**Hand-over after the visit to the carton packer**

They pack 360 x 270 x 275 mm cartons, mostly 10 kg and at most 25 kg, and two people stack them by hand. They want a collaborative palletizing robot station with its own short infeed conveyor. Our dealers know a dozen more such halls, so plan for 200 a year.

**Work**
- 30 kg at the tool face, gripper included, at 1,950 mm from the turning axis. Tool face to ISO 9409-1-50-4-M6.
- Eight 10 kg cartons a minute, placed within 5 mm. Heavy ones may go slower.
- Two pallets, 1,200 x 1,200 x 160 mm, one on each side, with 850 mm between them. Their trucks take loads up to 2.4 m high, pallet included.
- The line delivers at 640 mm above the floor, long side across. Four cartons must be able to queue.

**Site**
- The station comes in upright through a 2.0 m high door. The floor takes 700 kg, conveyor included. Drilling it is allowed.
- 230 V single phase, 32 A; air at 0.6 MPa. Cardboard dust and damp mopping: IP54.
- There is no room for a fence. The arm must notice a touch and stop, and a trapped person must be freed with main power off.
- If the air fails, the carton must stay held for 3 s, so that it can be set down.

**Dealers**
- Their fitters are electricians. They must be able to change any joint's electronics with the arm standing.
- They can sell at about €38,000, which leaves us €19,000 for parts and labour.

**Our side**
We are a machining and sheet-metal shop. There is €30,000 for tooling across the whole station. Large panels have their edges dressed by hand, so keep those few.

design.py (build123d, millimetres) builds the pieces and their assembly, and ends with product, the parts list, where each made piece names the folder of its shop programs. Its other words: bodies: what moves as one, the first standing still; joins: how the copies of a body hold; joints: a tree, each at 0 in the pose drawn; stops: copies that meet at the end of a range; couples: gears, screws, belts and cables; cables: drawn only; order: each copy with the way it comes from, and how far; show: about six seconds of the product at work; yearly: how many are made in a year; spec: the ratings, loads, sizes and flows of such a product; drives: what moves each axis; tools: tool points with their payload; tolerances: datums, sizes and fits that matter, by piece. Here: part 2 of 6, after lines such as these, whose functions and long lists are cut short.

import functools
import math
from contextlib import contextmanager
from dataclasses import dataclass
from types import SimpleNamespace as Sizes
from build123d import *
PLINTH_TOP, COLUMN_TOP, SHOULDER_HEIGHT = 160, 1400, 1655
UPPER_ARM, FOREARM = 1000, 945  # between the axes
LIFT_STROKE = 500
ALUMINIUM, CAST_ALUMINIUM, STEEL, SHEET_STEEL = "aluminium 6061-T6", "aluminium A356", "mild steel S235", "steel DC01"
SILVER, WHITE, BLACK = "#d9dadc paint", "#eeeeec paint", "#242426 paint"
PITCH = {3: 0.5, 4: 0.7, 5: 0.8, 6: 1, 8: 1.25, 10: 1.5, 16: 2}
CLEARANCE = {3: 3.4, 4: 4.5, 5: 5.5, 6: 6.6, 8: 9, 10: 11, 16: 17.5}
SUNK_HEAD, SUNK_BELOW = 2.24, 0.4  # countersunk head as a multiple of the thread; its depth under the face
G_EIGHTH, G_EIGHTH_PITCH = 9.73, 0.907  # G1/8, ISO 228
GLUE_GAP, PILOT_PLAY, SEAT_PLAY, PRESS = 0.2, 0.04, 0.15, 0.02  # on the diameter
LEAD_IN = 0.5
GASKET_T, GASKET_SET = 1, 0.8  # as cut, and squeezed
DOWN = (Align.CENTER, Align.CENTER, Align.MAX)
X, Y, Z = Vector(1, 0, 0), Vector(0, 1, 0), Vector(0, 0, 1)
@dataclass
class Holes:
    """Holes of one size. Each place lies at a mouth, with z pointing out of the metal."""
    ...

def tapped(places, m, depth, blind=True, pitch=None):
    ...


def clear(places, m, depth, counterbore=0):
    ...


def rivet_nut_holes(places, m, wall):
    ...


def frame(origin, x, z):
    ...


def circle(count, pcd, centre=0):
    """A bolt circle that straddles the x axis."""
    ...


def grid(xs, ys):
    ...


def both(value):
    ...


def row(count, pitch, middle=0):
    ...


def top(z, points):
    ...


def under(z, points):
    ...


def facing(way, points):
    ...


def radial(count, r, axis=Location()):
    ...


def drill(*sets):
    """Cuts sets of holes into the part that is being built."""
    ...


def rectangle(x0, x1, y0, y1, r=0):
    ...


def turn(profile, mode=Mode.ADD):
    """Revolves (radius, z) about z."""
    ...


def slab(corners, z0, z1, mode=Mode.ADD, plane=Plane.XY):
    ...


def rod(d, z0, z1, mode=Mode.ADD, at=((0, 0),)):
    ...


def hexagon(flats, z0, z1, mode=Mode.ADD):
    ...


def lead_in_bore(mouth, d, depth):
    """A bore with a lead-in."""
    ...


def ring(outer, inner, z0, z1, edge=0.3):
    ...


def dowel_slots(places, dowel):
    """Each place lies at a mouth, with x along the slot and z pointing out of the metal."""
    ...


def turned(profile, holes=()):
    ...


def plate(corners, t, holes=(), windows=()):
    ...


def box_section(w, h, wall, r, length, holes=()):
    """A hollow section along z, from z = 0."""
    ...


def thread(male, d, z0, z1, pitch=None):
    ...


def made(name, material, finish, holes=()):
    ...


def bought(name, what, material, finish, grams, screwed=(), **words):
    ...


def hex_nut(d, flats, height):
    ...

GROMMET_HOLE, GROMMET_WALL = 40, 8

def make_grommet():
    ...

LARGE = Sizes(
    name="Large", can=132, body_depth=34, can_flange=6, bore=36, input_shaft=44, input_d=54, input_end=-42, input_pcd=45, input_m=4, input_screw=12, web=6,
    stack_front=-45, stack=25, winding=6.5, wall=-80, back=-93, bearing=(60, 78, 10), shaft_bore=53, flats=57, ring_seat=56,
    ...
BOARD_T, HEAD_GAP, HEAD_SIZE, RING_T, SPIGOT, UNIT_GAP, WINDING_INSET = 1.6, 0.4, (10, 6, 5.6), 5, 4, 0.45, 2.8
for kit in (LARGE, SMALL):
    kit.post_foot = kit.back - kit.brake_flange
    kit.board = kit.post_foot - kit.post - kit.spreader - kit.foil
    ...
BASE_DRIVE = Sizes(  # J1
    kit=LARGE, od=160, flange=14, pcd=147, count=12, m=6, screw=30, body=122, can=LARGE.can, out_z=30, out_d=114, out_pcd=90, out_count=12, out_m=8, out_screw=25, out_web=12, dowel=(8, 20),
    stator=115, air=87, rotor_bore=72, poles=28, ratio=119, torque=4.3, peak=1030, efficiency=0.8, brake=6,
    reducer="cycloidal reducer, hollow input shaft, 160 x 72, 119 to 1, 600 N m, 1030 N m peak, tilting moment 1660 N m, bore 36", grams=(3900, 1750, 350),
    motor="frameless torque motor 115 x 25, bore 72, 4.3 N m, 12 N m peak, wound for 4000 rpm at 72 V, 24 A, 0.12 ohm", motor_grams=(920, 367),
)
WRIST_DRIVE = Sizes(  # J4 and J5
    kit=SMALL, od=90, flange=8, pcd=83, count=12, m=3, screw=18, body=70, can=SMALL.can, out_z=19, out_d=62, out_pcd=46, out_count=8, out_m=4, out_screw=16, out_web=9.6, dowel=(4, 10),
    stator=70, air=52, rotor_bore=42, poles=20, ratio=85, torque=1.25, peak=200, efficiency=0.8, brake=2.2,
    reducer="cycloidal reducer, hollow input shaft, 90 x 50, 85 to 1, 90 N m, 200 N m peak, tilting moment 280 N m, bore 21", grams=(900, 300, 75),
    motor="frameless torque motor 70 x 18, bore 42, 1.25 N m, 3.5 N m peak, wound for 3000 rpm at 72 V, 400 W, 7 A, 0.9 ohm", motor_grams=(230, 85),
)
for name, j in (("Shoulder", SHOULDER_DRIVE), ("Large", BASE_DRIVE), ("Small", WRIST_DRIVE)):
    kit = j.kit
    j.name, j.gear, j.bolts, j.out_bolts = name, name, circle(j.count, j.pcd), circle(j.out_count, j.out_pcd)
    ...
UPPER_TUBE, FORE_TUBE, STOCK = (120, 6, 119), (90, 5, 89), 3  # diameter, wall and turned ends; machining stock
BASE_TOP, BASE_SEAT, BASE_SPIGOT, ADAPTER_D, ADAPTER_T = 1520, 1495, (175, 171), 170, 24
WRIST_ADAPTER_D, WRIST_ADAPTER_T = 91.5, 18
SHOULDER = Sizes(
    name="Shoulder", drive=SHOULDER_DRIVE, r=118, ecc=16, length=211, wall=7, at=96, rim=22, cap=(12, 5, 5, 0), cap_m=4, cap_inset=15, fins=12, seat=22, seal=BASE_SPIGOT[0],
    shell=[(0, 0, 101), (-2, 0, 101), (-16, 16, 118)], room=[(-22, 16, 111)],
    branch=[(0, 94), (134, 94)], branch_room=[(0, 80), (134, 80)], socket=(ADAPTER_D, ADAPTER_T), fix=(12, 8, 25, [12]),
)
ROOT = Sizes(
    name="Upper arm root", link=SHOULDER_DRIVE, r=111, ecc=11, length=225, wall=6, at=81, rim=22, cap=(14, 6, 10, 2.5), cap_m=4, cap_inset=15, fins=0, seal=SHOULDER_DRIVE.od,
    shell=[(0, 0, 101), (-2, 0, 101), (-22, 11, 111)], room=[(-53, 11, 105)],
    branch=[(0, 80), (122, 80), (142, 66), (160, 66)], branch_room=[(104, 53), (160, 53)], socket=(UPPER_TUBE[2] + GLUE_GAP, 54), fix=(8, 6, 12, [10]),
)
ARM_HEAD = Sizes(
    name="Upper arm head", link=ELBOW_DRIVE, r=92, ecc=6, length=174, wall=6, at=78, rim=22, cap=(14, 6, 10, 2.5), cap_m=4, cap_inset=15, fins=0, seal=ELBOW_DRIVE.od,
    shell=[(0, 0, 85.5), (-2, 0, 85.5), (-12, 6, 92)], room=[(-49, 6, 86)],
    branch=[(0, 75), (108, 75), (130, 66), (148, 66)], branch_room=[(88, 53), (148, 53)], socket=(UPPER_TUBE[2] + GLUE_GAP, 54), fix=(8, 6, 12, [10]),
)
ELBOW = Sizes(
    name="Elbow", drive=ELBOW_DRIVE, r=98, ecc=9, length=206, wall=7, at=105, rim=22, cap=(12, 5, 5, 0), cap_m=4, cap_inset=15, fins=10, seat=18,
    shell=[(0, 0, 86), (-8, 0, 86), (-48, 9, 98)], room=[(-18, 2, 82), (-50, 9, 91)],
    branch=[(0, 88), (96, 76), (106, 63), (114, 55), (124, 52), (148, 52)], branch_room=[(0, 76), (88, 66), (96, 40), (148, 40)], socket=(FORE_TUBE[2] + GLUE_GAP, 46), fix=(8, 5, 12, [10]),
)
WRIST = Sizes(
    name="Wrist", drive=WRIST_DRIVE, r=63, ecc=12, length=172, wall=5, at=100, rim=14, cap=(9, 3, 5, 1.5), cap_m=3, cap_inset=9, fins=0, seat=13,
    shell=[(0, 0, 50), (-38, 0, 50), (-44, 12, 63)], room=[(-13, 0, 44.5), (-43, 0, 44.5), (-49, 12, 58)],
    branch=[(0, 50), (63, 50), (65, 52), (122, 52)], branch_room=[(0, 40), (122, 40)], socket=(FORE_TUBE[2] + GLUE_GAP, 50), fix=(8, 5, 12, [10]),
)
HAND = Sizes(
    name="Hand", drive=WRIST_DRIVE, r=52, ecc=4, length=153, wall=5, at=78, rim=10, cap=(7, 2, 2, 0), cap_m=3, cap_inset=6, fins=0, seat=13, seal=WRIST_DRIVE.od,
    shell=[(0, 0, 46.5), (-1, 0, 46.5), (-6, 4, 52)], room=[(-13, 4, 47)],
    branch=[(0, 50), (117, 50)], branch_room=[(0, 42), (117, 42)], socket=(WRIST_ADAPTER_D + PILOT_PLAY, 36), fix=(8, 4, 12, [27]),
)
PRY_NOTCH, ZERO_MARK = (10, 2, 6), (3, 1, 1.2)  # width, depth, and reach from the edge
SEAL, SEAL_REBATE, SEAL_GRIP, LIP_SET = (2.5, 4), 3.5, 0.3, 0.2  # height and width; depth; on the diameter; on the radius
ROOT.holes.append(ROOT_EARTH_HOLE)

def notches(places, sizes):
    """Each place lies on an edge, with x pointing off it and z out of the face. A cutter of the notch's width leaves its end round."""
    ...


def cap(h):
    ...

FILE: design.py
def make_shoulder_cap():
    return cap(SHOULDER)


def make_upper_arm_root_cap():
    return cap(ROOT)


def make_upper_arm_head_cap():
    return cap(ARM_HEAD)


def make_elbow_cap():
    return cap(ELBOW)


def make_wrist_cap():
    return cap(WRIST)


def make_hand_cap():
    return cap(HAND)


SEALS = {"base": SHOULDER.seal, "shoulder": ROOT.seal, "elbow": ARM_HEAD.seal, "wrist": HAND.seal}  # the tool's reducer lies open, behind its own seals
for name, d in SEALS.items():
    bought(f"{name.title()} seal", f"rotary lip seal {d} x {d + 2 * SEAL[0]:g} x {SEAL[1]}, NBR, lip outside, stretched on by 3 %", "rubber NBR", "black rubber", round(d / 45, 1))


def make_seal(name):
    """Its lip leans toward the seam, so that the housing slides on over its back. It is made 3 % under its seat, and drawn stretched"""
    (height, width), r = SEAL, SEALS[name] / 2
    bore, heel, tip = r - SEAL_GRIP / 2, r + height / 2, r + height + LIP_SET
    return turned([(bore, 0), (heel, 0), (heel, width - 1.2), (tip - 0.5, width / 2 - 0.3), (tip, width / 2), (heel, width), (bore, width)])


# The ends of the tubes are turned, bonded into their sockets, against the floor, and screwed.
def link_tube(size, between, first, second):
    (d, wall, spigot), length = size, between - sum(h.reach - h.socket[1] for h in (first, second))
    heights = (first.socket[1] - first.fix[3][0], length - second.socket[1] + second.fix[3][0])
    low, high, bore = first.socket[1], length - second.socket[1], d / 2 - wall
    profile = [(bore, 0), (spigot / 2, 0, LEAD_IN), (spigot / 2, low), (d / 2, low + 1), (d / 2, high - 1), (spigot / 2, high), (spigot / 2, length, LEAD_IN), (bore, length)]
    holes = tapped([p for z in heights for p in radial(first.fix[0], spigot / 2, Pos(0, 0, z))], first.fix[1], spigot / 2 - bore + 0.3, blind=False)
    return Sizes(d=d, wall=wall, length=length, ends=(low, high), profile=profile, holes=[holes])


UPPER_LINK, FORE_LINK = link_tube(UPPER_TUBE, UPPER_ARM, ROOT, ARM_HEAD), link_tube(FORE_TUBE, FOREARM, ELBOW, WRIST)


def tube(link):
    return turned(link.profile, link.holes)


@made("Upper arm tube", ALUMINIUM, "#1c1c1e paint", UPPER_LINK.holes)
def make_upper_arm_tube():
    return tube(UPPER_LINK)


@made("Forearm tube", ALUMINIUM, "#1c1c1e paint", FORE_LINK.holes)
def make_forearm_tube():
    return tube(FORE_LINK)


# An adapter sits on a reducer's output, and the next housing is screwed to its rim
def output_holes(j, floor, t):
    return [clear(top(t, j.out_bolts), j.out_m, t - floor, t - floor - j.out_web), Holes(under(floor, [(j.out_pcd / 2, 0)]), j.dowel[0], j.dowel[1] / 2 + 1, blind=True, reamed=True)]


def adapter(j, d, t, h):
    count, m, length, _ = h.fix
    pilot, hole = (j.out_d + PILOT_PLAY) / 2, j.kit.sleeve_bore / 2 + 5
    return Sizes(
        profile=[(pilot, 0, 0.5), (d / 2, 0, 0.5), (d / 2, t, 1), (hole, t, 2), (hole, SPIGOT), (pilot, SPIGOT)],
        holes=[*output_holes(j, SPIGOT, t), tapped(radial(count, d / 2, Pos(0, 0, t / 2)), m, length + SUNK_BELOW - h.collar + d / 2 + 2 * PITCH[m])])


BASE_ADAPTER, WRIST_ADAPTER = adapter(BASE_DRIVE, ADAPTER_D - SEAT_PLAY, ADAPTER_T, SHOULDER), adapter(WRIST_DRIVE, WRIST_ADAPTER_D, WRIST_ADAPTER_T, HAND)


@made("Base adapter", "aluminium 7075-T6", "aluminium", BASE_ADAPTER.holes)
def make_base_adapter():
    return turned(BASE_ADAPTER.profile, BASE_ADAPTER.holes)


@made("Wrist adapter", "aluminium 7075-T6", "aluminium", WRIST_ADAPTER.holes)
def make_wrist_adapter():
    return turned(WRIST_ADAPTER.profile, WRIST_ADAPTER.holes)


# The tool face is ISO 9409-1-50-4-M6.
TOOL_FLANGE_D, TOOL_FLANGE_T, TOOL_FLANGE_FLOOR, TOOL_PCD, TOOL_PILOT, TOOL_DOWEL = 88, 29, 7, 50, 31.5, (6, 14)
TOOL_FLANGE_PROFILE = [
    (35, 0, 0.5), (TOOL_FLANGE_D / 2, 0, 0.5), (TOOL_FLANGE_D / 2, 18), (TOOL_FLANGE_D / 2 - 2, 19), (TOOL_FLANGE_D / 2 - 2, TOOL_FLANGE_T, 2), (TOOL_PILOT / 2, TOOL_FLANGE_T, 0.5),
    (TOOL_PILOT / 2, TOOL_FLANGE_T - 6), (10, TOOL_FLANGE_T - 6), (10, TOOL_FLANGE_FLOOR), ((WRIST_DRIVE.out_d + PILOT_PLAY) / 2, TOOL_FLANGE_FLOOR),
    ((WRIST_DRIVE.out_d + PILOT_PLAY) / 2, TOOL_FLANGE_FLOOR - SPIGOT, 0.5), (35, TOOL_FLANGE_FLOOR - SPIGOT)]
TOOL_FLANGE_HOLES = [
    *output_holes(WRIST_DRIVE, TOOL_FLANGE_FLOOR, TOOL_FLANGE_T), tapped(top(TOOL_FLANGE_T, circle(4, TOOL_PCD)), 6, 13),
    Holes(top(TOOL_FLANGE_T, [(TOOL_PCD / 2, 0)]), TOOL_DOWEL[0], TOOL_DOWEL[1] / 2 + 0.5, blind=True, reamed=True)]


@made("Tool flange", "aluminium 7075-T6", "aluminium", TOOL_FLANGE_HOLES)
def make_tool_flange():
    return turned(TOOL_FLANGE_PROFILE, TOOL_FLANGE_HOLES)


# The base stands on the column: z = 0 is its underside.
COLUMN, BASE_D, BASE_FOOT, BASE_H = 200, 188, 36, BASE_TOP - COLUMN_TOP
BASE_FLOOR, BASE_RECESS = BASE_SEAT - LARGE.can_flange - COLUMN_TOP, BASE_DRIVE.od + 3
BASE_ROOM, BASE_ROOM_H, BASE_PAD = 168, BASE_FLOOR - 22, (54, 76)  # inside
BASE_BOLTS, BASE_DOWELS, BASE_DOWEL = grid(both(85), both(66)) + grid(both(66), both(85)), [(-88, -88), (88, 88)], (8, 20)
BOX_W, BOX_H, BOX_T, BOX_Z, BOX_SOCKETS, BOX_THREAD = 104, 60, 20, 42, both(24), 20
BOX_BOLTS = grid(both(45), both(23))
BASE_HOLES = [
    clear(top(BASE_FOOT, BASE_BOLTS), 10, BASE_FOOT, 10.5), tapped(top(BASE_FLOOR, BASE_DRIVE.bolts), BASE_DRIVE.m, BASE_DRIVE.thread),
    Holes(under(0, BASE_DOWELS[:1]), BASE_DOWEL[0], BASE_DOWEL[1] / 2 + 1, blind=True, reamed=True),
    tapped(facing(-Y, [(x, -COLUMN / 2, BOX_Z + z) for x, z in BOX_BOLTS]), 4, 9), Holes(facing(-Y, [(x, -COLUMN / 2, BOX_Z) for x in BOX_SOCKETS]), 12, 24),
]
BASE_SLOT = frame((*BASE_DOWELS[1], 0), Vector(BASE_DOWELS[1]), -Z)
BASE_FOOT_OUTLINE, BASE_MARKS = rectangle(*both(COLUMN / 2), *both(COLUMN / 2), 4), [frame((0, BASE_D / 2, BASE_H), Y, Z)]


def base_section(with_pad):
    with BuildSketch() as sketch:
        Circle(BASE_D / 2)
        if with_pad:  # it carries the connector box
            Rectangle(2 * BASE_PAD[0], COLUMN / 2, align=(Align.CENTER, Align.MAX))
            fillet([v for v in sketch.vertices() if 10 - COLUMN / 2 < v.Y < -COLUMN / 4], 11)
    return sketch.sketch


@made("Arm base", ALUMINIUM, SILVER, BASE_HOLES)
def make_arm_base():
    with BuildPart() as part:
        extrude(base_section(False), BASE_H)
        extrude(base_section(True), BASE_PAD[1])
        rod(BASE_SPIGOT[0], BASE_H, BASE_H + SEAL[1])
        rod(BASE_SPIGOT[1], BASE_H, BASE_H + SEAL[1], Mode.SUBTRACT)
        slab(BASE_FOOT_OUTLINE, 0, BASE_FOOT)
        lead_in_bore(Pos(0, 0, BASE_H), BASE_RECESS, BASE_H - BASE_FLOOR)
        lead_in_bore(Pos(0, 0, BASE_FLOOR), BASE_DRIVE.can, BASE_FLOOR)
        rod(BASE_ROOM, 0, BASE_ROOM_H, Mode.SUBTRACT)
        notches(BASE_MARKS, ZERO_MARK)
        drill(*BASE_HOLES)
        dowel_slots([BASE_SLOT], BASE_DOWEL)
    return part.part


BOX_OUTLINE, BOX_POCKET, BOX_WALL = rectangle(*both(BOX_W / 2), *both(BOX_H / 2), 6), rectangle(*both(39), *both(22), 7), 6
BOX_HOLES = [clear(top(BOX_T, BOX_BOLTS), 4, BOX_T, 7), tapped(top(BOX_T, grid(BOX_SOCKETS, [0])), BOX_THREAD, BOX_WALL, False, 1.5)]


@made("Connector box", ALUMINIUM, SILVER, BOX_HOLES)
def make_connector_box():
    with BuildPart() as part:
        slab(BOX_OUTLINE, 0, BOX_T)
        slab(BOX_POCKET, 0, BOX_T - BOX_WALL, Mode.SUBTRACT)
        drill(*BOX_HOLES)
    return part.part


@made("Box gasket", "rubber NBR", "black rubber")
def make_box_gasket():
    """Between box and base"""
    return plate(BOX_OUTLINE, GASKET_T, [clear(top(GASKET_T, BOX_BOLTS), 4, GASKET_T)], [BOX_POCKET])


@bought("Service socket", "M23 circular panel socket, 12 poles, M20 x 1.5 thread, with sealing ring and screw cap", "brass", "nickel", 75, thread(True, BOX_THREAD, 0, -8, 1.5))
def make_service_socket():
    with BuildPart() as part:
        turn([(0, -8), (BOX_THREAD / 2, -8), (BOX_THREAD / 2, 0), (12, 0), (12, 16), (16, 16, 1), (16, 36, 2), (11, 36), (11, 44, 2), (0, 44)])
        hexagon(28, 0, 6)
    return part.part


# ================================================================ gripper
# Air comes down the stem into the bridge, and drives one ejector for each vacuum chamber. The 48 cups span 258 x 309, all on the carton, and hold 1600 N.
# Each chamber has a switch that closes at -50 kPa. The arm lifts only when both have closed, and sets its carton down when one opens.
# At that vacuum an open cup lets 4.7 L/min in through its restrictor, and an ejector draws 45: 15 of a chamber's 24 cups must seal, and 30 cups hold 850 N. Without a carton it stays at -17 kPa.
# When the valve shuts, the chambers fill again through the ejectors' silencers, and the carton is free.
# The gripper is changed at the stem's foot: the switches' lead is unplugged, the chambers come off, and the bridge is lowered until the collet of its fitting shows.
STEM_D, STEM_BORE, STEM_L, STEM_HEAD, STEM_FOOT, STEM_PCD = 32, 22, 220, (63, 29), (76, 10), 58
BRIDGE_L, BRIDGE_W, BRIDGE_T, DUCT, DUCT_Z, PORT_X = 200, 84, 19, 8.5, 7, 71
CHAMBER_W, CHAMBER_H, CHAMBER_L, CHAMBER_WALL, END_CAP_T = 138, 53, 300, 2.5, 9
CUP_ROWS, CUP_COLUMNS, CUP_D, CUP_H, NIPPLE_H = row(8, 39), row(3, 40), 36, 37, 13
RESTRICTOR, SUCTION_ROOM = 0.8, (13, 13)  # the room goes all round an ejector, wherever its thread leaves its ports: diameter and depth
CHAMBER_BOLTS, END_CAP_BOLTS, SWITCH_Y = grid(both(20), both(30)), grid(both(62), (7, CHAMBER_H - 7)), 75
STEM_BOLTS, STEM_DOWELS = [p for p in circle(8, STEM_PCD) if abs(p[0]) < abs(p[1])], circle(8, STEM_PCD)[::4]
STEM_PORT, STEM_ROOT, STEM_SOCKET = 32, 2, (8, 1)  # the socket's thread and pitch
STEM_PROFILE = [
    (STEM_BORE / 2, 0, 0.5), (STEM_FOOT[0] / 2, 0, 0.5), (STEM_FOOT[0] / 2, STEM_FOOT[1]), (STEM_D / 2, STEM_FOOT[1], STEM_ROOT), (STEM_D / 2, STEM_L - STEM_HEAD[1], STEM_ROOT),
    (STEM_HEAD[0] / 2, STEM_L - STEM_HEAD[1]), (STEM_HEAD[0] / 2, STEM_L, 0.5), ((TOOL_PILOT - PILOT_PLAY) / 2, STEM_L), ((TOOL_PILOT - PILOT_PLAY) / 2, STEM_L + 4, 0.5), (STEM_BORE / 2, STEM_L + 4)]
STEM_HOLES = [
    clear(under(STEM_L - STEM_HEAD[1], circle(4, TOOL_PCD)), 6, STEM_HEAD[1]), tapped(under(0, STEM_BOLTS), 6, STEM_FOOT[1], False),
    Holes(under(0, circle(4, TOOL_PCD)), 11, STEM_FOOT[1]),  # for the screws of the head, and their driver
    tapped(facing(Y, [(0, STEM_D / 2, STEM_PORT)]), STEM_SOCKET[0], 6, False, STEM_SOCKET[1]), Holes(under(0, STEM_DOWELS[:1]), TOOL_DOWEL[0], STEM_FOOT[1], reamed=True),
]
STEM_SLOTS = [frame((*STEM_DOWELS[1], 0), Vector(STEM_DOWELS[1]), -Z), Pos(TOOL_PCD / 2, 0, STEM_L)]  # in the foot and in the head


@made("Stem", ALUMINIUM, "#e8e8ea paint", STEM_HOLES)
def make_stem():
    with BuildPart() as part:
        turn(STEM_PROFILE)
        drill(*STEM_HOLES)
        dowel_slots(STEM_SLOTS, TOOL_DOWEL)
    return part.part


BRIDGE_OUTLINE, PORT_SEAL = rectangle(*both(BRIDGE_L / 2), *both(BRIDGE_W / 2), 6), (14, 2)
BRIDGE_HOLES = [
    clear(top(BRIDGE_T, [(side * PORT_X + x, y) for side in both(1) for x, y in CHAMBER_BOLTS]), 5, BRIDGE_T, 9), clear(under(0, STEM_BOLTS), 6, BRIDGE_T, 8.5),
    Holes([p for s in both(1) for p in facing(X * s, [(s * BRIDGE_L / 2, 0, DUCT_Z)])], DUCT, BRIDGE_L / 2),
    tapped([p for s in both(1) for p in facing(X * s, [(s * BRIDGE_L / 2, 0, DUCT_Z)])], 10, 11, False),
    tapped(top(BRIDGE_T, [(0, 0)]), G_EIGHTH, 6.5, True, G_EIGHTH_PITCH),
    Holes(under(0, grid(both(PORT_X), [0])), *SUCTION_ROOM, blind=True, counterbore=(PORT_SEAL[0] + 2 * PORT_SEAL[1] + 0.5, 0.8 * PORT_SEAL[1])),
    Holes(top(BRIDGE_T, STEM_DOWELS), TOOL_DOWEL[0], TOOL_DOWEL[1] / 2 + 0.5, blind=True, reamed=True),
]


@made("Bridge", ALUMINIUM, "#e8e8ea paint", BRIDGE_HOLES)
def make_bridge():
    return plate(BRIDGE_OUTLINE, BRIDGE_T, BRIDGE_HOLES)


def mirrored(half):
    return half + [(-x, *rest) for x, *rest in half[::-1]]


# The extruded section, with ribs for the threads of cups, bridge and end caps
HALF_W, ROOF = CHAMBER_W / 2, CHAMBER_H - CHAMBER_WALL
CHAMBER_OUTSIDE = mirrored([(HALF_W, 0, 2), (HALF_W, 22), (HALF_W - 1, 23), (HALF_W - 1, 30), (HALF_W, 31), (HALF_W, CHAMBER_H, 5)])
CHAMBER_INSIDE = mirrored([
    (7, 5.5, 1), (9, CHAMBER_WALL, 1), (31, CHAMBER_WALL, 1), (33, 5.5, 1), (57.5, 5.5, 1), (57.5, 11.5, 2), (HALF_W - 3, 11.5, 1), (HALF_W - 3, CHAMBER_H - 11.5, 1), (57.5, CHAMBER_H - 11.5, 2),
    (57.5, ROOF, 1), (27, ROOF, 1), (25, CHAMBER_H - 7, 1), (15, CHAMBER_H - 7, 1), (13, ROOF, 1)])
CHAMBER_HOLES = [
    tapped(under(0, grid(CUP_COLUMNS, CUP_ROWS)), G_EIGHTH, 5.5, False, G_EIGHTH_PITCH), tapped(top(CHAMBER_H, CHAMBER_BOLTS), 5, 7, False),
    tapped(top(CHAMBER_H, [(20, SWITCH_Y)]), 5, 7, False), Holes(top(CHAMBER_H, [(0, 0)]), 6, CHAMBER_WALL),
    tapped([p for s in both(1) for p in facing(Y * s, [(x, s * CHAMBER_L / 2, z) for x, z in END_CAP_BOLTS])], 4, 12),
]


@made("Vacuum chamber", "aluminium 6063-T6", "aluminium", CHAMBER_HOLES)
def make_vacuum_chamber():
    with BuildPart() as part:
        slab(CHAMBER_OUTSIDE, *both(CHAMBER_L / 2), plane=Plane.XZ)
        slab(CHAMBER_INSIDE, *both(CHAMBER_L / 2), Mode.SUBTRACT, Plane.XZ)
        drill(*CHAMBER_HOLES)
    return part.part


END_CAP_OUTLINE = rectangle(*both(HALF_W + 0.5), -0.5, CHAMBER_H + 0.5, 5)
END_CAP_HOLES = [clear(top(END_CAP_T, END_CAP_BOLTS), 4, END_CAP_T, 4.4)]


@made("Chamber end cap", "acetal (POM)", "#2a2a2c plastic")
def make_chamber_end_cap():
    return plate(END_CAP_OUTLINE, END_CAP_T, END_CAP_HOLES)


@made("Chamber gasket", "rubber NBR", "black rubber")
def make_chamber_gasket():
    return plate(END_CAP_OUTLINE, GASKET_T, [clear(top(GASKET_T, END_CAP_BOLTS), 4, GASKET_T)], [rectangle(*both(55), 8, CHAMBER_H - 8, 4)])


CUP = f"bellows suction cup {CUP_D} mm, 2.5 folds, silicone, G1/8 male, with screen and {RESTRICTOR} mm flow restrictor, 34 N at -60 kPa"


@bought("Cup nipple", CUP, "aluminium", "black plastic", 5, thread(True, G_EIGHTH, 0, 5.5, G_EIGHTH_PITCH))
def make_cup_nipple():
    with BuildPart() as part:
        rod(G_EIGHTH, 0, 5.5)
        hexagon(16, -NIPPLE_H, 0)
        rod(8, -NIPPLE_H - 6, 0)
        rod(4, -NIPPLE_H - 6, 4, Mode.SUBTRACT)
        rod(RESTRICTOR, 4, 5.5, Mode.SUBTRACT)
    return part.part


@bought("Suction cup", CUP, "silicone rubber", "#1f57c8 rubber", 9)
def make_suction_cup():
    r = CUP_D / 2
    folds = [(9, -6), (r, -13), (r, -15), (11, -19), (r, -24), (r, -26), (11, -30), (r, -CUP_H)]
    return turned([(4, 0), (8, 0), *folds, *((x - 2, z) for x, z in folds[::-1]), (4, -6)])


@bought("Ejector", "vacuum ejector cartridge with O-rings and silencer, M10, nozzle 2, takes 180 L/min at 0.45 MPa, draws 110 L/min, reaches -85 kPa", "aluminium", "black plastic", 14, thread(True, 10, 0, -8))
def make_ejector():
    with BuildPart() as part:
        turn([(1, -62), (DUCT / 2 - 0.02, -62, 0.5), (DUCT / 2 - 0.02, -8), (5, -8), (5, 0), (6.5, 0), (6.5, 14, 1), (2.5, 14), (2.5, -36), (1, -36)])
        with Locations(Location((0, 0, PORT_X - BRIDGE_L / 2), (0, 90, 0))):  # suction ports
            Cylinder(2, DUCT, mode=Mode.SUBTRACT)
    return part.part


@bought("Hose fitting", "push-in fitting, straight, 8 mm hose, G1/8", "brass", "nickel", 12, thread(True, G_EIGHTH, 0, -5, G_EIGHTH_PITCH))
def make_hose_fitting():
    return turned([(2.5, -5), (G_EIGHTH / 2, -5), (G_EIGHTH / 2, 0), (7, 0), (7, 18, 1), (4.1, 18), (4.1, 4), (2.5, 4)])


UNION_L = 32


@bought("Hose union", "push-in union, straight, 8 mm hose", "PBT", "black plastic", 4)
def make_hose_union():
    return ring(13, 8.1, 0, UNION_L, 0.8)


@bought("Stem socket", "M8 panel socket, 3 poles, M8 x 1 thread, with its plug", "brass", "nickel", 7, thread(True, STEM_SOCKET[0], 0, -5, STEM_SOCKET[1]))
def make_stem_socket():
    return turned([(0, -5), (STEM_SOCKET[0] / 2, -5), (STEM_SOCKET[0] / 2, 0), (5, 0), (5, 9, 0.5), (3.5, 9), (3.5, 14, 1), (0, 14)])


@bought("Vacuum switch", "vacuum switch, M5, closing contact, set to -50 kPa, 30 V", "PBT", "grey plastic", 10, thread(True, 5, 0, -5))
def make_vacuum_switch():
    return turned([(0, -5), (2.5, -5), (2.5, 0), (7, 0), (7, 11, 1), (0, 11)])


# ================================================================ plinth
PLINTH_W, FRONT, PLINTH_REAR, DECK_T = 770, -772, 528, 8
BEAM = (150, 50, 4, 6)  # height, width, wall, corner
BEAM_Z, CROSS_BEAMS = PLINTH_TOP - DECK_T - BEAM[0] / 2, (120, -350)
FOOT_PLATE, FOOT_PLATE_T, FOOT_PLATE_Z = 90, 16, 50
INNER_X = PLINTH_W / 2 - BEAM[1]
FEET = grid(both(INNER_X - FOOT_PLATE / 2), (FRONT + BEAM[1] + FOOT_PLATE / 2, PLINTH_REAR - BEAM[1] - FOOT_PLATE / 2))
ANCHOR, ANCHOR_SCREWS, ANCHOR_SCREW_X = (76, 74, 28), (21, 53), 16
ANCHOR_X, SENSOR_M, SENSOR_PITCH = (PLINTH_W - ANCHOR[0]) / 2, 12, 1
PALLET_Y = 65
HATCH_W, HATCH_LAP, HATCH_T, DECK_EARTH = 110, (10, 22), 2, (120, -600)
HATCHES = {"Deck hatch": (-270, -25, 180), "Belt hatch": (270, -115, 370)}  # x, y, length, and the right one to the whole run of the lift's belt

# The lift: two rails on upright mounts guide the column, and a ball screw inside it lifts it.
BED_T, BED_X, BED_Y, MOUNT_X, MOUNT_T, MOUNT_Y, MOUNT_H, BRACKET_T = 19.5, 174, (-320, 135), 132, 20, (-175, 130), 860, 5  # the bed is ground from 20
BED_TOP = PLINTH_TOP + BED_T
BED_BOLTS, BED_CABLE_HOLE = grid(both(165), row(4, 120, -110)), (120, -270)
CABINET_BOLTS, REAR_BOLTS, TIE_BOLTS = grid(both(166), (-700, -550, -400)), grid(row(3, 140), [167]), grid(both(45), (400, 455))
RESISTOR, RESISTOR_BOLTS = (60, 240, 30), grid([0], both(128))
RESISTORS = {"Braking resistor": (-20, -540), "Lift resistor": (-100, -540)}  # in the fan's draught, with the deck as their heat sink
SMALL_PULLEY, LARGE_PULLEY, BELT_TEETH, BELT_PITCH, BELT_W, SCREW_LEAD = 30, 60, 145, 5, 15, 10
MOTOR_Y = -248.85  # the centres that this belt gives


def hatch_bolts(length):
    return grid(both(40), both(length / 2 + 12))


DECK_OUTLINE = rectangle(*both(PLINTH_W / 2), FRONT, PLINTH_REAR, 2)
DECK_HOLES = [
    tapped(top(DECK_T, BED_BOLTS + CABINET_BOLTS + REAR_BOLTS + TIE_BOLTS), 8, DECK_T, False), tapped(top(DECK_T, [DECK_EARTH]), 6, DECK_T, False),
    tapped(top(DECK_T, [(x + dx, y + dy) for x, y, length in HATCHES.values() for dx, dy in hatch_bolts(length)]
               + [(x + dx, y + dy) for x, y in RESISTORS.values() for dx, dy in RESISTOR_BOLTS]), 5, DECK_T, False),
    Holes(top(DECK_T, FEET), 12, DECK_T), Holes(top(DECK_T, [BED_CABLE_HOLE]), GROMMET_HOLE, DECK_T),
]


@made("Plinth deck", STEEL, BLACK, DECK_HOLES)
def make_plinth_deck():
    hatches = [rectangle(*row(2, HATCH_W, x), *row(2, length, y), 15) for x, y, length in HATCHES.values()]
    return plate(DECK_OUTLINE, DECK_T, DECK_HOLES, [rectangle(*both(85), -315, 65, 15), *hatches])


# One is on the arm's bus. The other is on the lift drive's DC link: going down with a carton gives it 310 W, 735 J a stroke, and 100 W in the mean.
RESISTOR_HOLES = clear(top(3, RESISTOR_BOLTS), 5, 3)
for name, ohms in zip(RESISTORS, (2.2, 50)):
    bought(name, f"braking resistor in an aluminium case, {ohms} ohm, 500 W, 3 kW for 5 s, with thermal switch", "aluminium", "aluminium", 850)


def make_braking_resistor():
    w, length, h = RESISTOR
    with BuildPart() as part:
        slab(rectangle(*both(w / 2), *both(length / 2 + 16), 3), 0, 3)
        slab(rectangle(*both(w / 2), *both(length / 2)), 0, h)
        with Locations(*top(h, grid(row(7, 8), [0]))):
            Box(4, length, 3, align=DOWN, mode=Mode.SUBTRACT)
        drill(RESISTOR_HOLES)
    return part.part


ENTRY_LEADS = grid(row(4, 7), [0])


@bought("Cable entry", f"membrane grommet for a {GROMMET_HOLE} mm hole, {GROMMET_WALL} mm panel, pierced by its leads, IP54", "rubber", "black rubber", 13)
def make_cable_entry():
    with BuildPart() as part:
        add(make_grommet())
        rod(GROMMET_HOLE - 4, -2, 0)
        rod(3, -2, 0, Mode.SUBTRACT, ENTRY_LEADS)
    return part.part


def hatch_holes(length):
    return clear(top(HATCH_T, hatch_bolts(length)), 5, HATCH_T)


def hatch(name):
    *_, length = HATCHES[name]
    return plate(rectangle(*both(HATCH_W / 2 + HATCH_LAP[0]), *both(length / 2 + HATCH_LAP[1]), 8), HATCH_T, [hatch_holes(length)])


@made("Deck hatch", SHEET_STEEL, BLACK)
def make_deck_hatch():
    return hatch("Deck hatch")


@made("Belt hatch", SHEET_STEEL, BLACK)
def make_belt_hatch():
    return hatch("Belt hatch")


def frame_beam(length, holes):
    """Mitred at both ends: x is up, +y looks out of the frame."""
    with BuildPart() as part:
        with Locations((0, 0, -length / 2)):
            add(box_section(*BEAM, length))
        half = BEAM[1] / 2
        slab(mirrored([(length / 2 - BEAM[1] - 1, -half - 1), (length / 2 + 1, half + 1)]), *both(BEAM[0]), Mode.INTERSECT, Plane((0, 0, 0), Z, -X))
        drill(*holes)
    return part.part


SENSOR_AT = PALLET_Y - (FRONT + PLINTH_REAR) / 2
SIDE_BEAM_HOLES = [tapped(facing(-Y, [(0, -BEAM[1] / 2, SENSOR_AT)]), SENSOR_M, BEAM[2], False, SENSOR_PITCH), Holes(facing(Y, [(0, BEAM[1] / 2, SENSOR_AT)]), 13, BEAM[2])]
END_BEAM_HOLES = [rivet_nut_holes(facing(Y, [(z - BEAM_Z, BEAM[1] / 2, x) for x, z in grid(both(ANCHOR_X - ANCHOR_SCREW_X), ANCHOR_SCREWS)]), 8, BEAM[2])]


@made("Plinth side beam", STEEL, BLACK, SIDE_BEAM_HOLES)
def make_plinth_side_beam():
    return frame_beam(PLINTH_REAR - FRONT, SIDE_BEAM_HOLES)


@made("Plinth end beam", STEEL, BLACK, END_BEAM_HOLES)
def make_plinth_end_beam():
    return frame_beam(PLINTH_W, END_BEAM_HOLES)


@made("Plinth cross beam", STEEL, BLACK)
def make_plinth_cross_beam():
    return box_section(*BEAM, 2 * INNER_X)


FOOT_PLATE_HOLES = [tapped(top(FOOT_PLATE_T, [(0, 0)]), 16, FOOT_PLATE_T, False)]


@made("Foot plate", STEEL, BLACK, FOOT_PLATE_HOLES)
def make_foot_plate():
    return plate(rectangle(*both(FOOT_PLATE / 2), *both(FOOT_PLATE / 2), 2), FOOT_PLATE_T, FOOT_PLATE_HOLES)


FOOT_H, FOOT_STUD = 35, 80


@bought("Levelling foot", "levelling foot M16 x 80, base 80, steel, hexagon socket and locking patch on the stud, 800 kg", "zinc steel", "zinc steel", 480, thread(True, 16, FOOT_H, FOOT_H + FOOT_STUD))
def make_levelling_foot():
    with BuildPart() as part:
        turn([(0, 0), (40, 0, 1), (40, 22, 3), (12, FOOT_H - 9), (8, FOOT_H - 9), (8, FOOT_H + FOOT_STUD, 1), (0, FOOT_H + FOOT_STUD)])
        hexagon(24, FOOT_H - 9, FOOT_H)
        hexagon(8, FOOT_H + FOOT_STUD - 8, FOOT_H + FOOT_STUD, Mode.SUBTRACT)
    return part.part


# At rest the station stands by its weight. Once it is level these blocks are shimmed, and the site's M12 floor anchors go through them:
# each takes up to 1.3 kN of the 2.6 kN by which the arm lifts one side at full reach and speed.
ANCHOR_OUTLINE = rectangle(*both(ANCHOR[0] / 2), 0, ANCHOR[1], 3)
ANCHOR_HOLES = [clear(top(ANCHOR[2], grid([ANCHOR_SCREW_X], ANCHOR_SCREWS)), 8, ANCHOR[2], 9), Holes(facing(Y, [(-14, ANCHOR[1], ANCHOR[2] / 2)]), 13, ANCHOR[1])]


@made("Anchor block", STEEL, BLACK)
def make_anchor_block():
    return plate(ANCHOR_OUTLINE, ANCHOR[2], ANCHOR_HOLES)


SENSOR_L, PHOTOCELL_L = 45, 66


def make_sensor(length):
    """The sensing face is z = 0."""
    return turned([(0, 0), (SENSOR_M / 2, 0, 0.5), (SENSOR_M / 2, length - 6), (4.5, length - 6), (4.5, length), (0, length)])

@bought("Sensor nut", "panel nut M12 x 1", "brass", "nickel", 4, thread(False, SENSOR_M, 0, 4, SENSOR_PITCH))
def make_sensor_nut():
    return hex_nut(SENSOR_M, 17, 4)


for name, what, length in (("Limit sensor", "inductive proximity sensor", SENSOR_L), ("Photocell", "diffuse photoelectric sensor", PHOTOCELL_L)):
    bought(name, f"{what} M12 x 1, 24 V, PNP", "brass", "nickel", length // 2, thread(True, SENSOR_M, 0, length - 6, SENSOR_PITCH))
bought("Side sensor", "ultrasonic distance sensor M12 x 1, 20 to 150 mm, within 1 mm, 4 to 20 mA, 24 V", "brass", "nickel", PHOTOCELL_L // 2, thread(True, SENSOR_M, 0, PHOTOCELL_L - 6, SENSOR_PITCH))

# ================================================================ lift
COLUMN_WALL, COLUMN_R, END_PLATE_T, SEAT_DEPTH, SEAT_ROOM = 8, 10, 19.5, 2, 0.1  # rails and blocks lie between the shoulders of their seats
# The buffers meet 3 beyond the stroke. The drive's peak squeezes them by 9.5 below and 13 above, which leaves the nut clear of its support and the blocks on their rails.
BUFFER_D, BUFFER_H, OVERRUN = 40, 50, 3
COLUMN_FOOT = BED_TOP + BUFFER_H + OVERRUN
TUBE_FOOT = COLUMN_FOOT + END_PLATE_T
COLUMN_L = COLUMN_TOP - END_PLATE_T - TUBE_FOOT
RAIL_L, RAIL_W, RAIL_H, RAIL_PITCH, BLOCK_H, BLOCK_W, BLOCK_L, BLOCK_HOLES, BLOCK_Z = 820, 23, 22, 60, 36, 70, 84, (45, 57), (286, 478)
RAIL_Z = BED_TOP + MOUNT_H - RAIL_L / 2
RAIL_BOLTS, BLOCK_BOLTS = row(14, RAIL_PITCH), grid(both(BLOCK_HOLES[0] / 2), both(BLOCK_HOLES[1] / 2))
BLOCK_SPOTS = [(y, z + dz) for z in BLOCK_Z for dz, y in BLOCK_BOLTS]
NIPPLE = (BLOCK_L / 2 + 7, 8)  # on a block: above its middle, and under its face
MOUNT_BOLTS, MOUNT_DOWELS, MOUNT_DOWEL, BRACKET_BOLTS = (-145, -60, 20, 100), (-105, 60), (8, 30), row(4, 260, MOUNT_H / 2)
SUPPORT_D, SUPPORT_FLANGE, SUPPORT_L, SUPPORT_STACK, SUPPORT_BOLTS, BUFFERS = 57, 22, 52, 50, circle(4, 70), grid(both(70), [0])  # FK20
BRAKE_POSTS, BRAKE_POST, BRAKE_PLATE_T, SCREW_BRAKE, SCREW_BRAKE_BOLTS = grid(both(15), (-130, -70)), (55, 14), 8, (90, 36), circle(4, 76)
MOTOR_PLATE_BOLTS, MOTOR_PLATE_T, SERVO, SERVO_L, SERVO_PILOT, SERVO_BOLTS = grid(both(62), both(32)), 10, 80, 185, 70, circle(4, 90)
NUT_BOLTS, NUT_D = [polar(25.5, a) for a in (0, 45, 135, 180, 225, 315)], 40
TONGUE_X, CHAIN_Y, CHAIN_BOLT, HARNESS_HOLE_Z = 84, -137.5, 22, 505
# With the lift down, the drag chain has nine links under its fixed end, four in its bend and one under its moving end: it serves a stroke of 585.
CHAIN_R, CHAIN_PITCH, CHAIN_INSIDE, CHAIN_RUNS, MOVING_END = 50, 32.5, 30, (9, 4, 1), (38, 420)
CHAIN_ENDS = MOVING_END, (MOVING_END[0] - 2 * CHAIN_R, MOVING_END[1] + (CHAIN_RUNS[0] - CHAIN_RUNS[2]) * CHAIN_PITCH)
STOP_Z = TUBE_FOOT + LIFT_STROKE + OVERRUN + BUFFER_H
BELT_TAKE_UP, BELT_SLACK = 4, 20  # the motor's travel away from the screw, and toward it
CHAIN_END_T, COLUMN_EARTH = 7, (-20, 470)
COLUMN_HATCH, COLUMN_HATCH_Z, COLUMN_HATCH_BOLTS = (140, 125), 1297, grid(both(80), row(3, 52))  # in the far side, to the board and plugs of J1
SENSOR_Z = (COLUMN_FOOT - 1, TUBE_FOOT + LIFT_STROKE + 1)  # the tongue reaches each between the end of the stroke and the buffer

BED_OUTLINE = rectangle(*both(BED_X), *BED_Y, 5)
BED_HOLES = [
    clear(top(BED_T, BED_BOLTS), 8, BED_T), clear(under(0, grid(both(MOUNT_X + MOUNT_T / 2), MOUNT_BOLTS)), 10, BED_T, 10.5), tapped(top(BED_T, SUPPORT_BOLTS), 6, BED_T, False),
    tapped(top(BED_T, BUFFERS + BRAKE_POSTS), 8, BED_T, False), Holes(top(BED_T, [BED_CABLE_HOLE]), GROMMET_HOLE + 12, BED_T), Holes(top(BED_T, [(0, 0)]), SUPPORT_D + PILOT_PLAY, BED_T, reamed=True),
    Holes(top(BED_T, grid(both(MOUNT_X + MOUNT_T / 2), MOUNT_DOWELS)), MOUNT_DOWEL[0], BED_T, reamed=True),
]
BED_WINDOWS = [rectangle(*both(46), MOTOR_Y - SERVO / 2 - BELT_TAKE_UP - 2, MOTOR_Y + SERVO / 2 + BELT_SLACK + 2, 6)]  # the motor's plate closes it, so that the bed is the cabinet's floor
MOTOR_SCREWS, MOTOR_SLOT = [(x, y + MOTOR_Y) for x, y in MOTOR_PLATE_BOLTS], (BELT_TAKE_UP + BELT_SLACK, 10)
MOTOR_SLOTS = [(x, y + (BELT_SLACK - BELT_TAKE_UP) / 2) for x, y in MOTOR_SCREWS]


@made("Lift bed", STEEL, "blackened steel", BED_HOLES)
def make_lift_bed():
    with BuildPart() as part:
        add(plate(BED_OUTLINE, BED_T, BED_HOLES, BED_WINDOWS))
        with BuildSketch(), Locations(*MOTOR_SLOTS):  # the belt is tightened from above, through the cabinet's door
            SlotCenterToCenter(*MOTOR_SLOT, 90)
        extrude(amount=BED_T, mode=Mode.SUBTRACT)
    return part.part


def mount_sizes(side):
    """x runs along the floor, y is up, and the rail lies on the upper face. Its foot and both upright edges are ground square to the rail's seat."""
    y0, y1 = sorted(side * y for y in MOUNT_Y)
    windows = [rectangle(*sorted((side * a, side * b)), z, z + 230, 15) for a, b in ((-140, -60), (58, 98)) for z in (50, 315, 580)]
    clamps = Holes(top(MOUNT_T, grid(both(42), row(4, 265, MOUNT_H / 2))), CLEARANCE[6], MOUNT_T)  # they hold it on the mill
    return Sizes(edges=(y0, y1), windows=windows, clamps=clamps, holes=[
        tapped(top(MOUNT_T - SEAT_DEPTH, [(0, RAIL_Z - BED_TOP + z) for z in RAIL_BOLTS]), 6, MOUNT_T - SEAT_DEPTH, False),
        Holes(top(MOUNT_T, [(y, z - BED_TOP) for y, z in BLOCK_SPOTS]), 14, MOUNT_T),
        tapped(facing(-Y, [(side * y, 0, MOUNT_T / 2) for y in MOUNT_BOLTS]), 10, 24),
        tapped([p for y, way in ((y0, -X), (y1, X)) for p in facing(way, [(y, z, MOUNT_T / 2) for z in BRACKET_BOLTS])], 8, 18),
        Holes(facing(-Y, [(side * y, 0, MOUNT_T / 2) for y in MOUNT_DOWELS]), MOUNT_DOWEL[0], MOUNT_DOWEL[1] / 2 + 1, blind=True, reamed=True)])


LEFT_MOUNT, RIGHT_MOUNT, RAIL_SEAT_W = mount_sizes(1), mount_sizes(-1), RAIL_W + SEAT_ROOM


def rail_mount(m):
    with BuildPart() as part:
        add(plate(rectangle(*m.edges, 0, MOUNT_H), MOUNT_T, [m.clamps], m.windows))
        slab(rectangle(*both(RAIL_SEAT_W / 2), 0, MOUNT_H), MOUNT_T - SEAT_DEPTH, MOUNT_T, Mode.SUBTRACT)
        drill(*m.holes)
    return part.part


@made("Left rail mount", STEEL, "blackened steel", LEFT_MOUNT.holes)
def make_left_rail_mount():
    return rail_mount(LEFT_MOUNT)


@made("Right rail mount", STEEL, "blackened steel", RIGHT_MOUNT.holes)
def make_right_rail_mount():
    return rail_mount(RIGHT_MOUNT)


STOP_BLOCK, STOP_BOLTS = (48, 30, 42), both(15)
BRACKET_HOLES = [
    clear(top(BRACKET_T, grid(both(MOUNT_X + MOUNT_T / 2), BRACKET_BOLTS)), 8, BRACKET_T),
    clear(top(BRACKET_T, [(TONGUE_X + x, STOP_Z + STOP_BLOCK[1] / 2 - BED_TOP) for x in STOP_BOLTS]), 8, BRACKET_T),
    tapped(top(BRACKET_T, [(TONGUE_X, z - BED_TOP) for z in SENSOR_Z]), SENSOR_M, BRACKET_T, False, SENSOR_PITCH),
    tapped(top(BRACKET_T, [(CHAIN_ENDS[1][0] + x, CHAIN_ENDS[1][1] - BED_TOP) for x in both(CHAIN_BOLT)]), 5, BRACKET_T, False),
]
GREASE_HOLES = Holes(top(BRACKET_T, grid(both(COLUMN / 2 - SEAT_DEPTH + NIPPLE[1]), [z + NIPPLE[0] - BED_TOP for z in BLOCK_Z])), 22, BRACKET_T)  # for a grease gun, with the lift down


@made("Lift bracket", STEEL, "blackened steel", BRACKET_HOLES)
def make_lift_bracket():
    windows = [rectangle(-85, 45, z0, z1, 15) for z0, z1 in ((50, 240), (280, 470), (560, 810))]
    return plate(rectangle(*both(MOUNT_X + MOUNT_T), 2, MOUNT_H, 3), BRACKET_T, [*BRACKET_HOLES, GREASE_HOLES], windows)


STOP_OUTLINE = rectangle(*both(STOP_BLOCK[0] / 2), 0, STOP_BLOCK[2], 2)
STOP_HOLES = [tapped(under(0, [(0, 25)]), 8, 15), tapped(facing(-Y, [(x, 0, STOP_BLOCK[1] / 2) for x in STOP_BOLTS]), 8, 18)]


@made("Stop block", STEEL, "blackened steel", STOP_HOLES)
def make_stop_block():
    return plate(STOP_OUTLINE, STOP_BLOCK[1], STOP_HOLES)


@bought("Buffer", f"polyurethane rubber buffer {BUFFER_D} x {BUFFER_H}, 90 Shore A, 630 N/mm, M8 stud", "rubber", "black rubber", 95, thread(True, 8, 0, -12))
def make_buffer():
    return turned([(0, -12), (4, -12, 0.6), (4, 0), (BUFFER_D / 2, 0), (BUFFER_D / 2, BUFFER_H, 2), (0, BUFFER_H)])


COLUMN_SEAT = rectangle(*both((BLOCK_W + SEAT_ROOM) / 2), -12, BLOCK_Z[1] + BLOCK_L / 2 + 2 - TUBE_FOOT, 10)
COLUMN_HOLES = [
    tapped([p for s in both(1) for p in facing(X * s, [(s * (COLUMN / 2 - SEAT_DEPTH), y, z - TUBE_FOOT) for y, z in BLOCK_SPOTS])], 6, COLUMN_WALL - SEAT_DEPTH, False),
    tapped(facing(-Y, [(CHAIN_ENDS[0][0] + x, -COLUMN / 2, CHAIN_ENDS[0][1] - TUBE_FOOT) for x in both(CHAIN_BOLT)]), 5, COLUMN_WALL, False),
    Holes(facing(-Y, [(CHAIN_ENDS[0][0], -COLUMN / 2, HARNESS_HOLE_Z - TUBE_FOOT)]), GROMMET_HOLE, COLUMN_WALL),
    tapped(facing(-Y, [(COLUMN_EARTH[0], -COLUMN / 2, COLUMN_EARTH[1] - TUBE_FOOT)]), 6, COLUMN_WALL, False),
    tapped(facing(X, [(COLUMN / 2, y, COLUMN_HATCH_Z - TUBE_FOOT + z) for y, z in COLUMN_HATCH_BOLTS]), 5, COLUMN_WALL, False),
]
COLUMN_OPENING = rectangle(*both(COLUMN_HATCH[0] / 2), *both(COLUMN_HATCH[1] / 2), 12)


@made("Column", STEEL, BLACK, COLUMN_HOLES)
def make_column():
    with BuildPart() as part:
        add(box_section(COLUMN, COLUMN, COLUMN_WALL, COLUMN_R, COLUMN_L))
        for side in both(1):  # seats of the rail blocks, milled after welding
            slab(COLUMN_SEAT, side * (COLUMN / 2 - SEAT_DEPTH), side * COLUMN, Mode.SUBTRACT, Plane.YZ)
        slab(COLUMN_OPENING, -COLUMN_WALL - 1, 0, Mode.SUBTRACT, Plane((COLUMN / 2, 0, COLUMN_HATCH_Z - TUBE_FOOT), Y, X))
        drill(*COLUMN_HOLES)
    return part.part


COLUMN_HATCH_OUTLINE = rectangle(*both(COLUMN_HATCH[0] / 2 + 19), *both(COLUMN_HATCH[1] / 2 + 12), 8)
COLUMN_HATCH_HOLES = clear(top(HATCH_T, COLUMN_HATCH_BOLTS), 5, HATCH_T)


@made("Column hatch", SHEET_STEEL, BLACK)
def make_column_hatch():
    return plate(COLUMN_HATCH_OUTLINE, HATCH_T, [COLUMN_HATCH_HOLES])


@made("Hatch gasket", "rubber NBR", "black rubber")
def make_hatch_gasket():
    return plate(COLUMN_HATCH_OUTLINE, GASKET_T, [clear(top(GASKET_T, COLUMN_HATCH_BOLTS), 5, GASKET_T)], [COLUMN_OPENING])


# Head and foot are welded on in a jig, with stock on their outer faces. Once the block seats are milled, the column lies on these, and both ends are ground square to them
# within 0.05 over 200, half of what the ball nut allows. The nut's seat is ground in one set-up with its face; threads and dowel holes follow.
END_PLATE_STOCK = 0.5
COLUMN_HEAD_OUTLINE = rectangle(*both(COLUMN / 2), *both(COLUMN / 2), COLUMN_R)
COLUMN_HEAD_HOLES = [
    tapped(top(END_PLATE_T, BASE_BOLTS), 10, END_PLATE_T, False), Holes(top(END_PLATE_T, BASE_DOWELS), BASE_DOWEL[0], BASE_DOWEL[1] / 2 + 0.5, blind=True, reamed=True),
    Holes(top(END_PLATE_T, [(0, 0)]), BASE_ROOM, END_PLATE_T),
]


@made("Column head", STEEL, BLACK, COLUMN_HEAD_HOLES)
def make_column_head():
    return plate(COLUMN_HEAD_OUTLINE, END_PLATE_T, COLUMN_HEAD_HOLES)


FOOT_HALF, TONGUE_TIP = COLUMN / 2 - SEAT_DEPTH - 0.5, MOUNT_Y[0] + 5
COLUMN_FOOT_OUTLINE = [
    (-FOOT_HALF, -FOOT_HALF, 9), (TONGUE_X - BUFFER_D / 2, -FOOT_HALF, 5), (TONGUE_X - BUFFER_D / 2, TONGUE_TIP, 3), (FOOT_HALF, TONGUE_TIP, 3), (FOOT_HALF, FOOT_HALF, 9), (-FOOT_HALF, FOOT_HALF, 9)]
COLUMN_FOOT_HOLES = [tapped(under(0, NUT_BOLTS), 6, END_PLATE_T, False), Holes(under(0, [(0, 0)]), NUT_D + PILOT_PLAY, END_PLATE_T)]


@made("Column foot", STEEL, BLACK, COLUMN_FOOT_HOLES)
def make_column_foot():
    """The tongue trips the limit sensors and meets the upper buffer."""
    return plate(COLUMN_FOOT_OUTLINE, END_PLATE_T, COLUMN_FOOT_HOLES)


RAIL = f"profile rail and carriage 25, flanged, {RAIL_L} long, two carriages with grease nipples, 26.5 kN"


def rail_section(play):
    w, waist = RAIL_W / 2 + play, 8.3 + play
    return mirrored([(w, -play), (w, 10), (waist, 13), (waist, 15), (w, 17.5), (w, RAIL_H - 1 + play), (w - 1, RAIL_H + play)])


RAIL_HOLES = Holes(top(RAIL_H, grid(RAIL_BOLTS, [0])), 7, RAIL_H, counterbore=(11, 9), screw=6)
BLOCK_FLANGE_HOLES = Holes(under(BLOCK_H - 14, BLOCK_BOLTS), 6.8, 14, screw=6)


@bought("Rail", RAIL, "bearing steel", "ground steel", 2600)
def make_rail():
    with BuildPart() as part:
        slab(rail_section(0), *both(RAIL_L / 2), plane=Plane.YZ)
        drill(RAIL_HOLES)
    return part.part


@bought("Rail block", RAIL, "bearing steel", "ground steel", 590)
def make_rail_block():
    """Its angled nipple is turned to the rear"""
    with BuildPart() as part:
        slab(rectangle(*both(29), *both(BLOCK_W / 2)), BLOCK_H - 14, BLOCK_H)
        slab(rectangle(*both(BLOCK_L / 2), *both(23)), 5.5, BLOCK_H - 1.5)
        slab(rail_section(0.15), *both(BLOCK_L / 2), Mode.SUBTRACT, Plane.YZ)
        with Locations(frame((0, 0, BLOCK_H - NIPPLE[1]), Y, X)):
            rod(8, BLOCK_L / 2, NIPPLE[0] + 4)
        with Locations(frame((NIPPLE[0], 0, BLOCK_H - NIPPLE[1]), X, Y)):
            rod(6.5, *both(9))
        drill(BLOCK_FLANGE_HOLES)
    return part.part


# The ball screw's shoulder, on its support, is z = 0 of these pieces.
BALL_SCREW, SHOULDER_Z, JOURNAL, DRIVE_END = "ball screw and nut 25 x 10, thread 660 long, 29 kN", BED_TOP + SUPPORT_FLANGE - 1, (20, 62), (17, 60)
PULLEY_L, PULLEY_HUB, KEY_L = 28, 8, 14
KEYS = {17: (5, 3, 2.3), 19: (6, 3.5, 2.8)}  # DIN 6885, by shaft: width and height, depth in the shaft, depth in the hub
SCREW_PULLEY_Z, BELT_ON_PULLEY = SHOULDER_Z - JOURNAL[1] - PULLEY_L, (PULLEY_L + PULLEY_HUB) / 2
SCREW_END, BELT_Z, SCREW_BRAKE_Z = SHOULDER_Z - JOURNAL[1] - DRIVE_END[1], SCREW_PULLEY_Z + BELT_ON_PULLEY, PLINTH_TOP - BRAKE_POST[0] - BRAKE_PLATE_T
SCREW_KEY_Z, SERVO_KEY_Z, BRAKE_KEY_Z = SCREW_PULLEY_Z + PULLEY_HUB, BELT_Z + BELT_ON_PULLEY - PULLEY_HUB, SCREW_END + KEY_L / 2 + 2


def keyway(d, z):
    width, depth, _ = KEYS[d]
    slab(rectangle(d / 2 - depth, d, *both(width / 2)), *row(2, KEY_L, z), Mode.SUBTRACT)


def keyed_bore(d, z0, z1):
    width, _, depth = KEYS[d]
    rod(d, z0, z1, Mode.SUBTRACT)
    slab(rectangle(0, d / 2 + depth, *both(width / 2)), z0, z1, Mode.SUBTRACT)


@bought("Ball screw", BALL_SCREW, "bearing steel", "bright steel", 2500, thread(True, JOURNAL[0], 15 - JOURNAL[1], -JOURNAL[1], 1))
def make_ball_screw():
    end = SCREW_END - SHOULDER_Z
    with BuildPart() as part:
        turn([(0, end), (DRIVE_END[0] / 2, end, 0.5), (DRIVE_END[0] / 2, -JOURNAL[1]), (JOURNAL[0] / 2, -JOURNAL[1]), (JOURNAL[0] / 2, 0), (12.5, 0), (12.5, 660, 1), (0, 660)])
        for z in (SCREW_KEY_Z, BRAKE_KEY_Z):
            keyway(DRIVE_END[0], z - SHOULDER_Z)
    return part.part


BALL_NUT_HOLES = clear(under(-12, NUT_BOLTS), 6, 12)


@bought("Ball nut", BALL_SCREW, "bearing steel", "grey steel", 572)
def make_ball_nut():
    with BuildPart() as part:
        turn([(12.7, -12), (31, -12), (31, 0), (NUT_D / 2, 0), (NUT_D / 2, 73, 0.8), (12.7, 73)])
        slab(rectangle(*both(31), *both(24)), -12, 73, Mode.INTERSECT)
        with Locations(frame((0, 0, -6), X, Y)):  # grease nipple
            rod(7, 23, 36)
        drill(BALL_NUT_HOLES)
    return part.part


SUPPORT = "ball screw support FK20, flanged, with a pair of angular contact bearings"
SUPPORT_HOLES = clear(top(1, SUPPORT_BOLTS), 6, SUPPORT_FLANGE, 10)


@bought("Screw support", SUPPORT, "steel", "blackened steel", 950)
def make_screw_support():
    with BuildPart() as part:
        slab(rectangle(*both(34), *both(34), 6), 1 - SUPPORT_FLANGE, 1)
        turn([(0, 1 - SUPPORT_L), (SUPPORT_D / 2, 1 - SUPPORT_L, 1), (SUPPORT_D / 2, 0), (0, 0)])
        rod(30.6, 1 - SUPPORT_L, 1, Mode.SUBTRACT)
        rod(38, 1 - SUPPORT_L, 1 - SUPPORT_STACK, Mode.SUBTRACT)
        drill(SUPPORT_HOLES)
    return part.part


@bought("Support inner ring", SUPPORT, "bearing steel", "ground steel", 110)
def make_support_inner_ring():
    return ring(30, JOURNAL[0], -SUPPORT_STACK, 0)


@bought("Screw lock nut", "self-locking bearing nut M20 x 1", "steel", "blackened steel", 45, thread(False, JOURNAL[0], 0, 11, 1))
def make_screw_lock_nut():
    return hex_nut(JOURNAL[0], 30, 11)


# The lift drive closes it with the motor's, and at once when the motor loses its load.
# It stays on and closed while the belt is changed: the motor is slackened from above, and through the belt hatch the plug is pulled and the loop taken down over brake and plate, by hand.
# The brake itself comes off only with the column down on its buffers.
SCREW_BRAKE_NAME = f"spring-applied safety brake 6 N m, {SCREW_BRAKE[0]} x {SCREW_BRAKE[1]}, hub bore 17 with keyway, 24 V coil, 0.8 A, with push-pull plug"
SCREW_BRAKE_HOLES = clear(under(-SCREW_BRAKE[1], SCREW_BRAKE_BOLTS), 5, SCREW_BRAKE[1], 3)
BRAKE_PLUG, BRAKE_PLUG_AT = (12, 20), frame((SCREW_BRAKE[0] / 2, 0, -22), Y, X)
BRAKE_PLATE_HOLES = [tapped(under(0, SCREW_BRAKE_BOLTS), 5, BRAKE_PLATE_T, False), clear(under(0, BRAKE_POSTS), 8, BRAKE_PLATE_T), Holes(under(0, [(0, 0)]), 24, BRAKE_PLATE_T)]
